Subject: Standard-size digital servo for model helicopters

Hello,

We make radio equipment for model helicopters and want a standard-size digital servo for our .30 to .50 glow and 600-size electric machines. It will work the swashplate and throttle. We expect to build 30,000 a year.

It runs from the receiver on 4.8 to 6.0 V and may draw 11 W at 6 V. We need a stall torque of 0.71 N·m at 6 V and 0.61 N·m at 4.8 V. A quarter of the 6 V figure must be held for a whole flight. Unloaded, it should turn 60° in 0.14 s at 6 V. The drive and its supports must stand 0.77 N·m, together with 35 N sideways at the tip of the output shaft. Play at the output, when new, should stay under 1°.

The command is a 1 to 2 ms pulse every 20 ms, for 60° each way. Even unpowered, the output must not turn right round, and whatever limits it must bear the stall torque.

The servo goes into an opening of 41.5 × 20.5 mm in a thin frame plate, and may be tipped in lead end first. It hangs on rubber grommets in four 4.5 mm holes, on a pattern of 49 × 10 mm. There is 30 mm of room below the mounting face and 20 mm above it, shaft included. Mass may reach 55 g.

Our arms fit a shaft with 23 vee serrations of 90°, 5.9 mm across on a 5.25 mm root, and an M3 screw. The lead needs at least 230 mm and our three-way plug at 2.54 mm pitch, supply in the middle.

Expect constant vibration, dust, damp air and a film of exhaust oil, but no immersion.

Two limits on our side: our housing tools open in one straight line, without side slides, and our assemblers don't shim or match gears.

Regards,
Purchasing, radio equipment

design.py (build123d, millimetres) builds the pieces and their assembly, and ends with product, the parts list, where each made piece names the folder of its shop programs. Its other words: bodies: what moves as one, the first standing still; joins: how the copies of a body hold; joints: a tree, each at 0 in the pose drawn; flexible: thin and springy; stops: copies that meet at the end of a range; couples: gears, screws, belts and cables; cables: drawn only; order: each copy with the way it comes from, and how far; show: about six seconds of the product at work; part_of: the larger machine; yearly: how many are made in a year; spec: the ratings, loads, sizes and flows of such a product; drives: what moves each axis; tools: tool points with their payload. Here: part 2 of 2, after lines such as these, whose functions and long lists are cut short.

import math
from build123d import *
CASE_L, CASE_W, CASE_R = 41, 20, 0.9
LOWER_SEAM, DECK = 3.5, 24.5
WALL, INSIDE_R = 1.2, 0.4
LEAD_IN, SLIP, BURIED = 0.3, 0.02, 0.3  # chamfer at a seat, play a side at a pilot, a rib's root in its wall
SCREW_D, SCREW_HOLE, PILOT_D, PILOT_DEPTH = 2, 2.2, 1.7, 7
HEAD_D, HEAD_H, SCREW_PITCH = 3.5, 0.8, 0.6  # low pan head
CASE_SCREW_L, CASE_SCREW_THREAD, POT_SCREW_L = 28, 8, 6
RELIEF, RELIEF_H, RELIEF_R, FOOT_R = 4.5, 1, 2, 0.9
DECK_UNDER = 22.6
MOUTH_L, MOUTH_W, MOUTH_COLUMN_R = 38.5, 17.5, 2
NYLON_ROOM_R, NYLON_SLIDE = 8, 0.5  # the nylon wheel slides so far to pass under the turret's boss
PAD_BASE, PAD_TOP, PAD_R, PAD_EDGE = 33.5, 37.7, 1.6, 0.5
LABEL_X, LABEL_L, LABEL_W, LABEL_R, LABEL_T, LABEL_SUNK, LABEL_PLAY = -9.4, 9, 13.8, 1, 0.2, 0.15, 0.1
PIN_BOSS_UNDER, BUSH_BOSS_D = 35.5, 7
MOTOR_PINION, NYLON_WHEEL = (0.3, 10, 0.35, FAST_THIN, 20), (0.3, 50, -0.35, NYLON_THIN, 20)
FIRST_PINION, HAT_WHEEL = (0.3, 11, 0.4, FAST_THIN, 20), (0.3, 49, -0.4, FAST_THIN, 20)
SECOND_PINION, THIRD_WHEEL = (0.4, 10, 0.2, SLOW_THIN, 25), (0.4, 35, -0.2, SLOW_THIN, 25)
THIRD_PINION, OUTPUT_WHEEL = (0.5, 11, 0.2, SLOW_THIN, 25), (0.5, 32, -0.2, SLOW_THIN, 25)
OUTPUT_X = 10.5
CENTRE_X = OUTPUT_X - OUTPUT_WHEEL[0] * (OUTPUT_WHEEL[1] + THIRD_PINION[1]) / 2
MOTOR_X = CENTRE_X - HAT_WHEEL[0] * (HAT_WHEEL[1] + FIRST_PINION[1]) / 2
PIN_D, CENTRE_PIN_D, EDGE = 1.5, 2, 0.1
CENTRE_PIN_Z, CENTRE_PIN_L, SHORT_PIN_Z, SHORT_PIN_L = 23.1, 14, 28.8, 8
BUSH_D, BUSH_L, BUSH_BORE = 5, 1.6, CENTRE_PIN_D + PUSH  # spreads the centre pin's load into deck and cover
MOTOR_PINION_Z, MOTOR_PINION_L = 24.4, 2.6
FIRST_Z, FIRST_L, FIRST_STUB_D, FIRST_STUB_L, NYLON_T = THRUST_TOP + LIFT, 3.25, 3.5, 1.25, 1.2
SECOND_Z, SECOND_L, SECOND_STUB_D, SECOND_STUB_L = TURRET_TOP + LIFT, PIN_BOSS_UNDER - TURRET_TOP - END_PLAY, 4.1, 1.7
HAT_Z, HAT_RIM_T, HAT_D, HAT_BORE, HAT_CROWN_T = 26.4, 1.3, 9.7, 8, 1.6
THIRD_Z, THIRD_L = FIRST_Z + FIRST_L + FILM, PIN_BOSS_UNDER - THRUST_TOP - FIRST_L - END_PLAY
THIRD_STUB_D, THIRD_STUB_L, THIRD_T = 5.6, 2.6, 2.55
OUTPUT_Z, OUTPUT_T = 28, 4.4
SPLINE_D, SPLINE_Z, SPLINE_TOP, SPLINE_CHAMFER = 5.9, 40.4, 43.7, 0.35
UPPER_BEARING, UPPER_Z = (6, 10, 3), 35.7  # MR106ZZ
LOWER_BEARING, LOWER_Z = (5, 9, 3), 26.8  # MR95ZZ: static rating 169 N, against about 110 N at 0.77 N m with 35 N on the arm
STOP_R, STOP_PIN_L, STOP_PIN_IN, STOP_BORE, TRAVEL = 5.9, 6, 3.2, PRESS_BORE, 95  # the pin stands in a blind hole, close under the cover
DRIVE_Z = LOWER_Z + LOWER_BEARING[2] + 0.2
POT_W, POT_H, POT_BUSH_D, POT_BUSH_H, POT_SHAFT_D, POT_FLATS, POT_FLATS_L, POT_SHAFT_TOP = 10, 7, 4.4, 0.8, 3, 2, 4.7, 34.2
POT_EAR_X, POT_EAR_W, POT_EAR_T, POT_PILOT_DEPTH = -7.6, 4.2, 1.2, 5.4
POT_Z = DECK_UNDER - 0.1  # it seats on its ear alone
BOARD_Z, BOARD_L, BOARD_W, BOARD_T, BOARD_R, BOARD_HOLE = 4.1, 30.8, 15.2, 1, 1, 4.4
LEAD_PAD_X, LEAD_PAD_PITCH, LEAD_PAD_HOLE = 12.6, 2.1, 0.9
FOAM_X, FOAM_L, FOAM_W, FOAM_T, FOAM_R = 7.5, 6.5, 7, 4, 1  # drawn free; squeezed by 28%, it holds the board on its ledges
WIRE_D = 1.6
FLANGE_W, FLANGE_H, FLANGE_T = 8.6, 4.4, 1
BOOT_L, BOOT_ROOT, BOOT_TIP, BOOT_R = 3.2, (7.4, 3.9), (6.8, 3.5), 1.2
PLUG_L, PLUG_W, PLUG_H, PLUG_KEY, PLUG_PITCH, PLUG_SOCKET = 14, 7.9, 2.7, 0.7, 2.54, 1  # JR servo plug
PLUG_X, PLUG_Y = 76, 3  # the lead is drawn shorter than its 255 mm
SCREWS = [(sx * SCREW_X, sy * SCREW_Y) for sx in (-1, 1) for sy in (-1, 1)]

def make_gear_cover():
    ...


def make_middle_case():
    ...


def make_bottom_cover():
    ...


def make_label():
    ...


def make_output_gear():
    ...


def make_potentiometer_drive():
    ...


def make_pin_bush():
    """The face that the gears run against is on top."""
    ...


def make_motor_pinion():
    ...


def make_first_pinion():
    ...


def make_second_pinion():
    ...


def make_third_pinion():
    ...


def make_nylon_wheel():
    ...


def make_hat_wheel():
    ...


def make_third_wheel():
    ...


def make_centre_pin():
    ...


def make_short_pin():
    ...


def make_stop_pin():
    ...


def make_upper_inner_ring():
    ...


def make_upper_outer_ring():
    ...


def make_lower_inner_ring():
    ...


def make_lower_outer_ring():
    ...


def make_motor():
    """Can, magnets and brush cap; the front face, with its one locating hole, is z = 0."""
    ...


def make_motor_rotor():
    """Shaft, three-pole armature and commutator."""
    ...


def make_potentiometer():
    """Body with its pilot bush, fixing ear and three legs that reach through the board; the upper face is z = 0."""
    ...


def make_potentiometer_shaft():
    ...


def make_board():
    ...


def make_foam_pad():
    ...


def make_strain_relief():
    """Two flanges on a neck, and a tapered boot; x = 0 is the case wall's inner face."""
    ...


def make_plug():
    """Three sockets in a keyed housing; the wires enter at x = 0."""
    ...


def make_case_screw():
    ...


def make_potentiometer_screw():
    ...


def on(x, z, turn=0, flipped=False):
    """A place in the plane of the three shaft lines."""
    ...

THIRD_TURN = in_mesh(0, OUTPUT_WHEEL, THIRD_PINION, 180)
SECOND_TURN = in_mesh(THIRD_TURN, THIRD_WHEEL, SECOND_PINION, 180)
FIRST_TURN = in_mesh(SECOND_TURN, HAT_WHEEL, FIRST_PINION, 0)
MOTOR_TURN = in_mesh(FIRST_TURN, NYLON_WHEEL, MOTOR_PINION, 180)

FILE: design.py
if __name__ == "__main__":
    case_screw, pin_bush = make_case_screw(), make_pin_bush()
    assembly = Compound(children=[
        Location() * make_middle_case(),  # Middle case-1
        Location() * make_gear_cover(),  # Gear cover-1
        Location() * make_bottom_cover(),  # Bottom cover-1
        Pos(LABEL_X, 0, PAD_TOP - LABEL_SUNK) * make_label(),  # Label-1
        on(OUTPUT_X, OUTPUT_Z) * make_output_gear(),  # Output gear-1
        on(OUTPUT_X + STOP_R, OUTPUT_Z + OUTPUT_T - STOP_PIN_IN) * make_stop_pin(),  # Stop pin-1
        on(OUTPUT_X, DRIVE_Z) * make_potentiometer_drive(),  # Potentiometer drive-1
        on(OUTPUT_X, UPPER_Z) * make_upper_inner_ring(),  # Upper bearing inner ring-1
        on(OUTPUT_X, UPPER_Z) * make_upper_outer_ring(),  # Upper bearing outer ring-1
        on(OUTPUT_X, LOWER_Z) * make_lower_inner_ring(),  # Lower bearing inner ring-1
        on(OUTPUT_X, LOWER_Z) * make_lower_outer_ring(),  # Lower bearing outer ring-1
        on(CENTRE_X, THIRD_Z, THIRD_TURN) * make_third_pinion(),  # Third pinion-1
        on(CENTRE_X, THIRD_Z + THIRD_L - THIRD_STUB_L, THIRD_TURN) * make_third_wheel(),  # Third wheel-1
        on(MOTOR_X, SECOND_Z + SECOND_L, SECOND_TURN, True) * make_second_pinion(),  # Second pinion-1
        on(MOTOR_X, HAT_Z, SECOND_TURN) * make_hat_wheel(),  # Hat wheel-1
        on(CENTRE_X, FIRST_Z + FIRST_L, FIRST_TURN, True) * make_first_pinion(),  # First pinion-1
        on(CENTRE_X, FIRST_Z + FIRST_STUB_L - NYLON_T, FIRST_TURN) * make_nylon_wheel(),  # Nylon wheel-1
        on(MOTOR_X, MOTOR_PINION_Z + MOTOR_PINION_L, MOTOR_TURN, True) * make_motor_pinion(),  # Motor pinion-1
        on(CENTRE_X, CENTRE_PIN_Z) * make_centre_pin(),  # Centre pin-1
        on(CENTRE_X, CENTRE_PIN_Z) * pin_bush,  # Pin bush-1
        on(CENTRE_X, PIN_BOSS_UNDER + BUSH_L, 0, True) * pin_bush,  # Pin bush-2
        on(MOTOR_X, SHORT_PIN_Z) * make_short_pin(),  # Short pin-1
        on(MOTOR_X, DECK_UNDER) * make_motor(),  # Motor-1
        on(MOTOR_X, DECK_UNDER) * make_motor_rotor(),  # Motor rotor-1
        on(OUTPUT_X, POT_Z) * make_potentiometer(),  # Potentiometer-1
        on(OUTPUT_X, POT_Z) * make_potentiometer_shaft(),  # Potentiometer shaft-1
        on(OUTPUT_X + POT_EAR_X, POT_Z - POT_H, 0, True) * make_potentiometer_screw(),  # Potentiometer screw-1
        Pos(0, 0, BOARD_Z) * make_board(),  # Board-1
        Pos(FOAM_X, 0, WALL) * make_foam_pad(),  # Foam pad-1
        Pos(MOUTH_L / 2 - SLIP, 0, LOWER_SEAM) * make_strain_relief(),  # Strain relief-1
        Pos(PLUG_X, PLUG_Y, 0) * make_plug(),  # Plug-1
        *[Pos(x, y, RELIEF_H) * Rot(180, 0, 0) * case_screw for x, y in SCREWS],  # Case screw
    ])


def made(folder, material, finish):
    return {"folder": folder, "material": material, "finish": finish}


def bought(name, material, finish, grams):
    return {"bought": name, "material": material, "finish": finish, "grams": grams}


def hardened_pin(d, length):
    return bought(f"hardened and ground pin {d} x {length}, h6", "stainless steel 420", "stainless steel", round(0.006 * d * d * length, 2))


def forming_screw(length, thread, grams):
    threads = [{"male": True, "d": SCREW_D, "pitch": -SCREW_PITCH, "from": [0, 0, thread - length], "to": [0, 0, -length]}]
    return {**bought(f"thread-forming low pan head screw for plastics {SCREW_D} x {length}", "steel", "zinc steel", grams), "threads": threads}


def hinge(name, x, z):
    return {"name": name, "type": "hinge", "on": "case", "moves": name, "at": [x, 0, z], "axis": [0, 0, 1]}


def mesh(follows, drive, pinion_copy, wheel_copy, small, large):
    return {"follows": follows, "drive": drive, "ratio": -large[1] / small[1], "between": [pinion_copy, wheel_copy]}


def lead_wire(k, finish):
    """One wire of the flat lead, from its pad under the board to the plug."""
    y = k * WIRE_D
    way = [([LEAD_PAD_X, k * LEAD_PAD_PITCH, BOARD_Z - WIRE_D / 2], [1, 0, 0]), ([MOUTH_L / 2 - FLANGE_T, y, LOWER_SEAM], [1, 0, 0]),
           ([CASE_L / 2 + FLANGE_T + BOOT_L, y, LOWER_SEAM], [1, 0, 0]), ([34, y, 2.1], [1, 0.03, -0.03]), ([50, y + 0.9, 2.3], [1, 0.08, 0]),
           ([66, y + 2.2, 2], [1, 0.08, -0.04]), ([PLUG_X + 2, PLUG_Y + k * PLUG_PITCH, PLUG_H / 2], [1, 0, 0])]
    return {"d": WIRE_D, "finish": finish, "through": [["case", at, heading] for at, heading in way]}


BLACK = "#38383a plastic"
MOTOR = "brushed DC motor 16 x 17, 6 V 1.9 A stall, 5.6 mNm, 18000 rpm"
POT = "rotary potentiometer 5 kOhm linear, 10 mm, 220 degrees, with long board legs"
FROM_ABOVE, FROM_BELOW = [0, 0, 1], [0, 0, -1]

product = {
    "name": "Digital helicopter servo",
    "yearly": 30000,
    "pieces": {
        "Middle case": made("middle_case", "PA6-GF30", BLACK),
        "Gear cover": made("gear_cover", "PA6-GF30", BLACK),
        "Bottom cover": made("bottom_cover", "PA6-GF30", BLACK),
        "Label": made("label", "PET", "#2a2a2c plastic"),
        "Output gear": made("output_gear", "alloy steel 42CrMo4", "steel"),
        "Third wheel": made("third_wheel", "alloy steel 42CrMo4", "steel"),
        "Hat wheel": made("hat_wheel", "alloy steel 42CrMo4", "steel"),
        "Nylon wheel": made("nylon_wheel", "PA6", "white plastic"),
        "Third pinion": made("third_pinion", "alloy steel 42CrMo4", "steel"),
        "Second pinion": made("second_pinion", "alloy steel 42CrMo4", "steel"),
        "First pinion": made("first_pinion", "alloy steel 42CrMo4", "steel"),
        "Motor pinion": made("motor_pinion", "alloy steel 42CrMo4", "steel"),
        "Pin bush": made("pin_bush", "brass C360", "brass"),
        "Potentiometer drive": {**made("potentiometer_drive", "acetal (POM)", "white plastic"), "flexible": True},
        "Board": made("board", "FR4", "green"),
        "Foam pad": made("foam_pad", "foam", "dark grey foam"),
        "Strain relief": made("strain_relief", "rubber NBR", "black rubber"),
        "Centre pin": hardened_pin(CENTRE_PIN_D, CENTRE_PIN_L),
        "Short pin": hardened_pin(PIN_D, SHORT_PIN_L),
        "Stop pin": hardened_pin(PIN_D, STOP_PIN_L),
        "Upper bearing inner ring": bought("ball bearing MR106ZZ 6 x 10 x 3", "bearing steel", "steel", 0.2),
        "Upper bearing outer ring": bought("ball bearing MR106ZZ 6 x 10 x 3", "bearing steel", "steel", 0.5),
        "Lower bearing inner ring": bought("ball bearing MR95ZZ 5 x 9 x 3", "bearing steel", "steel", 0.15),
        "Lower bearing outer ring": bought("ball bearing MR95ZZ 5 x 9 x 3", "bearing steel", "steel", 0.45),
        "Motor": bought(MOTOR, "steel", "zinc steel", 10),
        "Motor rotor": bought(MOTOR, "steel", "copper", 4.5),
        "Potentiometer": bought(POT, "plastic", "black plastic", 1),
        "Potentiometer shaft": bought(POT, "plastic", "black plastic", 0.2),
        "Plug": bought("JR servo plug, 3-way at 2.54 mm, 6 V 3 A", "plastic", "black plastic", 0.5),
        "Case screw": forming_screw(CASE_SCREW_L, CASE_SCREW_THREAD, 0.6),
        "Potentiometer screw": forming_screw(POT_SCREW_L, POT_SCREW_L, 0.2),
    },
    "bodies": {
        "case": ["Middle case-1"],
        "output": ["Output gear-1", "Stop pin-1", "Potentiometer drive-1", "Upper bearing inner ring-1", "Lower bearing outer ring-1", "Potentiometer shaft-1"],
        "gear 3": ["Third pinion-1", "Third wheel-1"],
        "gear 2": ["Second pinion-1", "Hat wheel-1"],
        "gear 1": ["First pinion-1", "Nylon wheel-1"],
        "rotor": ["Motor rotor-1", "Motor pinion-1"],
    },
    "joins": [
        ["Third wheel-1", "Third pinion-1", "press"],
        ["Hat wheel-1", "Second pinion-1", "press"],
        ["Nylon wheel-1", "First pinion-1", "press"],
        ["Motor pinion-1", "Motor rotor-1", "press"],
        ["Stop pin-1", "Output gear-1", "press"],
        ["Lower bearing outer ring-1", "Output gear-1", "press"],
        ["Upper bearing outer ring-1", "Gear cover-1", "press"],
        ["Potentiometer drive-1", "Output gear-1", "press"],
        ["Potentiometer drive-1", "Potentiometer shaft-1", "clamp"],
        ["Pin bush-1", "Middle case-1", "press"],
        ["Pin bush-2", "Gear cover-1", "press"],
        ["Motor-1", "Middle case-1", "glue"],
        ["Board-1", "Motor-1", "solder"],
        ["Board-1", "Potentiometer-1", "solder"],
        ["Foam pad-1", "Bottom cover-1", "glue"],
        ["Label-1", "Gear cover-1", "glue"],
    ],
    "joints": [
        {**hinge("output", OUTPUT_X, UPPER_Z), "range": [-TRAVEL, TRAVEL]},
        hinge("gear 3", CENTRE_X, THIRD_Z + THIRD_L / 2),
        hinge("gear 2", MOTOR_X, SECOND_Z + SECOND_L / 2),
        hinge("gear 1", CENTRE_X, FIRST_Z + FIRST_L / 2),
        hinge("rotor", MOTOR_X, DECK_UNDER),
    ],
    "stops": [{"joint": "output", "at": side * TRAVEL, "between": ["Stop pin-1", "Gear cover-1"]} for side in (-1, 1)],
    "couples": [
        mesh("gear 3", "output", "Third pinion-1", "Output gear-1", THIRD_PINION, OUTPUT_WHEEL),
        mesh("gear 2", "gear 3", "Second pinion-1", "Third wheel-1", SECOND_PINION, THIRD_WHEEL),
        mesh("gear 1", "gear 2", "First pinion-1", "Hat wheel-1", FIRST_PINION, HAT_WHEEL),
        mesh("rotor", "gear 1", "Motor pinion-1", "Nylon wheel-1", MOTOR_PINION, NYLON_WHEEL),
    ],
    # Through 226.8:1 at 65% the motor gives 0.43 N m an ampere. It stalls at 1.43 A and 0.61 N m on 4.8 V; on 6 V the controller holds it to 1.67 A and 0.71 N m (1.8 A and 0.77 N m without).
    "drives": [{"joint": "output", "by": ["Motor-1", "Motor rotor-1"], "rated": 0.21, "peak": 0.71, "speed": 429, "brake": False}],
    "tools": [{"on": "Output gear-1", "at": [OUTPUT_X, 0, SPLINE_TOP], "payload_kg": 3.6}],
    # Supply: 4.8 to 6 V, 2 A, from the receiver through the plug, on the red and brown wires to J1. The receiver's switch cuts it.
    # Motor rail: through resettable fuse F1 (holds 0.75 A, trips at 1.5 A), which ends a long stall or a short and leaves the controller running.
    # 3.3 V, 10 mA: from regulator U2, for controller U1 and the potentiometer.
    # Motor: the bridge Q1 to Q4 (5 A) runs it either way or brakes it, and Q5 and Q6 lock each high side out while the low side under it is on; its two tabs are soldered into the board at M1.
    # Motor current: from shunt R6 to U1's comparator, which chops it at 1.67 A, also when the motor reverses.
    # Potentiometer: its three legs are soldered into the board at RV1 (3.3 V, wiper, ground); the wiper goes to U1's converter.
    # Command: the orange wire, through R1 to U1's timer.
    # U1's firmware, loaded at pad TP1, closes the loop, lets the bridge coast between two states, keeps the output off its stops and eases off in a stall; it is left out
    "cables": [lead_wire(1, "#4a342c plastic"), lead_wire(0, "#e8322e plastic"), lead_wire(-1, "#f88c3c plastic")],
    "order": [
        {"put": ["Middle case-1"]},
        {"put": ["Pin bush-1"], "from": FROM_ABOVE, "travel": 10},
        {"put": ["Potentiometer-1", "Potentiometer shaft-1"], "from": FROM_BELOW, "travel": 34},
        {"put": ["Potentiometer screw-1"], "from": FROM_BELOW, "travel": 22},
        {"group": "motor", "steps": [{"put": ["Motor-1", "Motor rotor-1"]}, {"put": ["Motor pinion-1"], "from": FROM_ABOVE, "travel": 6}]},
        {"put": ["@motor"], "from": FROM_BELOW, "travel": 26},
        # The board comes from the bench with its lead threaded through the strain relief and soldered on. It goes straight onto two tabs and three legs, all soldered from below.
        {"put": ["Board-1"], "from": FROM_BELOW, "travel": 8},
        {"put": ["Strain relief-1"], "from": FROM_BELOW, "travel": 8},
        # Pins and teeth are greased as they go in; the potentiometer is set to its centre before the output gear, stop pin toward the lead.
        {"group": "first gear", "steps": [{"put": ["First pinion-1"]}, {"put": ["Nylon wheel-1"], "from": FROM_BELOW, "travel": 4}]},
        {"put": ["@first gear"], "path": [[NYLON_SLIDE, 0, 0], [0, 0, 10]]},
        {"put": ["Centre pin-1", "Short pin-1"], "from": FROM_ABOVE, "travel": 12},
        {"group": "second gear", "steps": [{"put": ["Hat wheel-1"]}, {"put": ["Second pinion-1"], "from": FROM_ABOVE, "travel": 4}]},
        {"put": ["@second gear"], "from": FROM_ABOVE, "travel": 14},
        {"group": "output", "steps": [
            {"put": ["Output gear-1"]},
            {"put": ["Stop pin-1"], "from": FROM_ABOVE, "travel": 15},
            {"put": ["Potentiometer drive-1"], "from": FROM_BELOW, "travel": 8},
            {"put": ["Lower bearing outer ring-1", "Lower bearing inner ring-1"], "from": FROM_BELOW, "travel": 5}]},
        {"put": ["@output"], "from": FROM_ABOVE, "travel": 14},
        {"group": "third gear", "steps": [{"put": ["Third pinion-1"]}, {"put": ["Third wheel-1"], "from": FROM_ABOVE, "travel": 4}]},
        {"put": ["@third gear"], "from": FROM_ABOVE, "travel": 18},
        {"group": "cover", "steps": [
            {"put": ["Gear cover-1"]},
            {"put": ["Pin bush-2"], "from": FROM_BELOW, "travel": 16},
            {"put": ["Upper bearing outer ring-1", "Upper bearing inner ring-1"], "from": FROM_BELOW, "travel": 16}]},
        {"put": ["@cover"], "from": FROM_ABOVE, "travel": 22},
        {"group": "bottom", "steps": [{"put": ["Bottom cover-1"]}, {"put": ["Foam pad-1"], "from": FROM_ABOVE, "travel": 6}]},
        {"put": ["@bottom"], "from": FROM_BELOW, "travel": 8},
        {"put": [f"Case screw-{k + 1}" for k in range(len(SCREWS))], "from": FROM_BELOW, "travel": 32},
        {"put": ["Label-1"], "from": FROM_ABOVE, "travel": 8},
        # The plug's housing goes onto three contacts crimped to the lead, which are drawn as one with it
        {"put": ["Plug-1"], "from": [1, 0, 0], "travel": 10},
    ],
    "show": [
        {"move": {"output": 60}, "seconds": 1},
        {"move": {"output": -60}, "seconds": 1.5},
        {"move": {"output": 90}, "seconds": 1.5},
        {"move": {"output": -90}, "seconds": 1.5},
        {"move": {"output": 0}, "seconds": 1},
    ],
    "part_of": "radio-controlled helicopter",
    "spec": {
        "grams": 49, "volts": 6, "watts": 11, "mates": [["Output gear-1", "M3"]],
        "loads": [{"joint": "output", "newton_metres": 0.77}, {"on": "Output gear-1", "newtons": 35, "way": [0, 1, 0], "at": [OUTPUT_X, 0, SPLINE_TOP]}],
    },
}
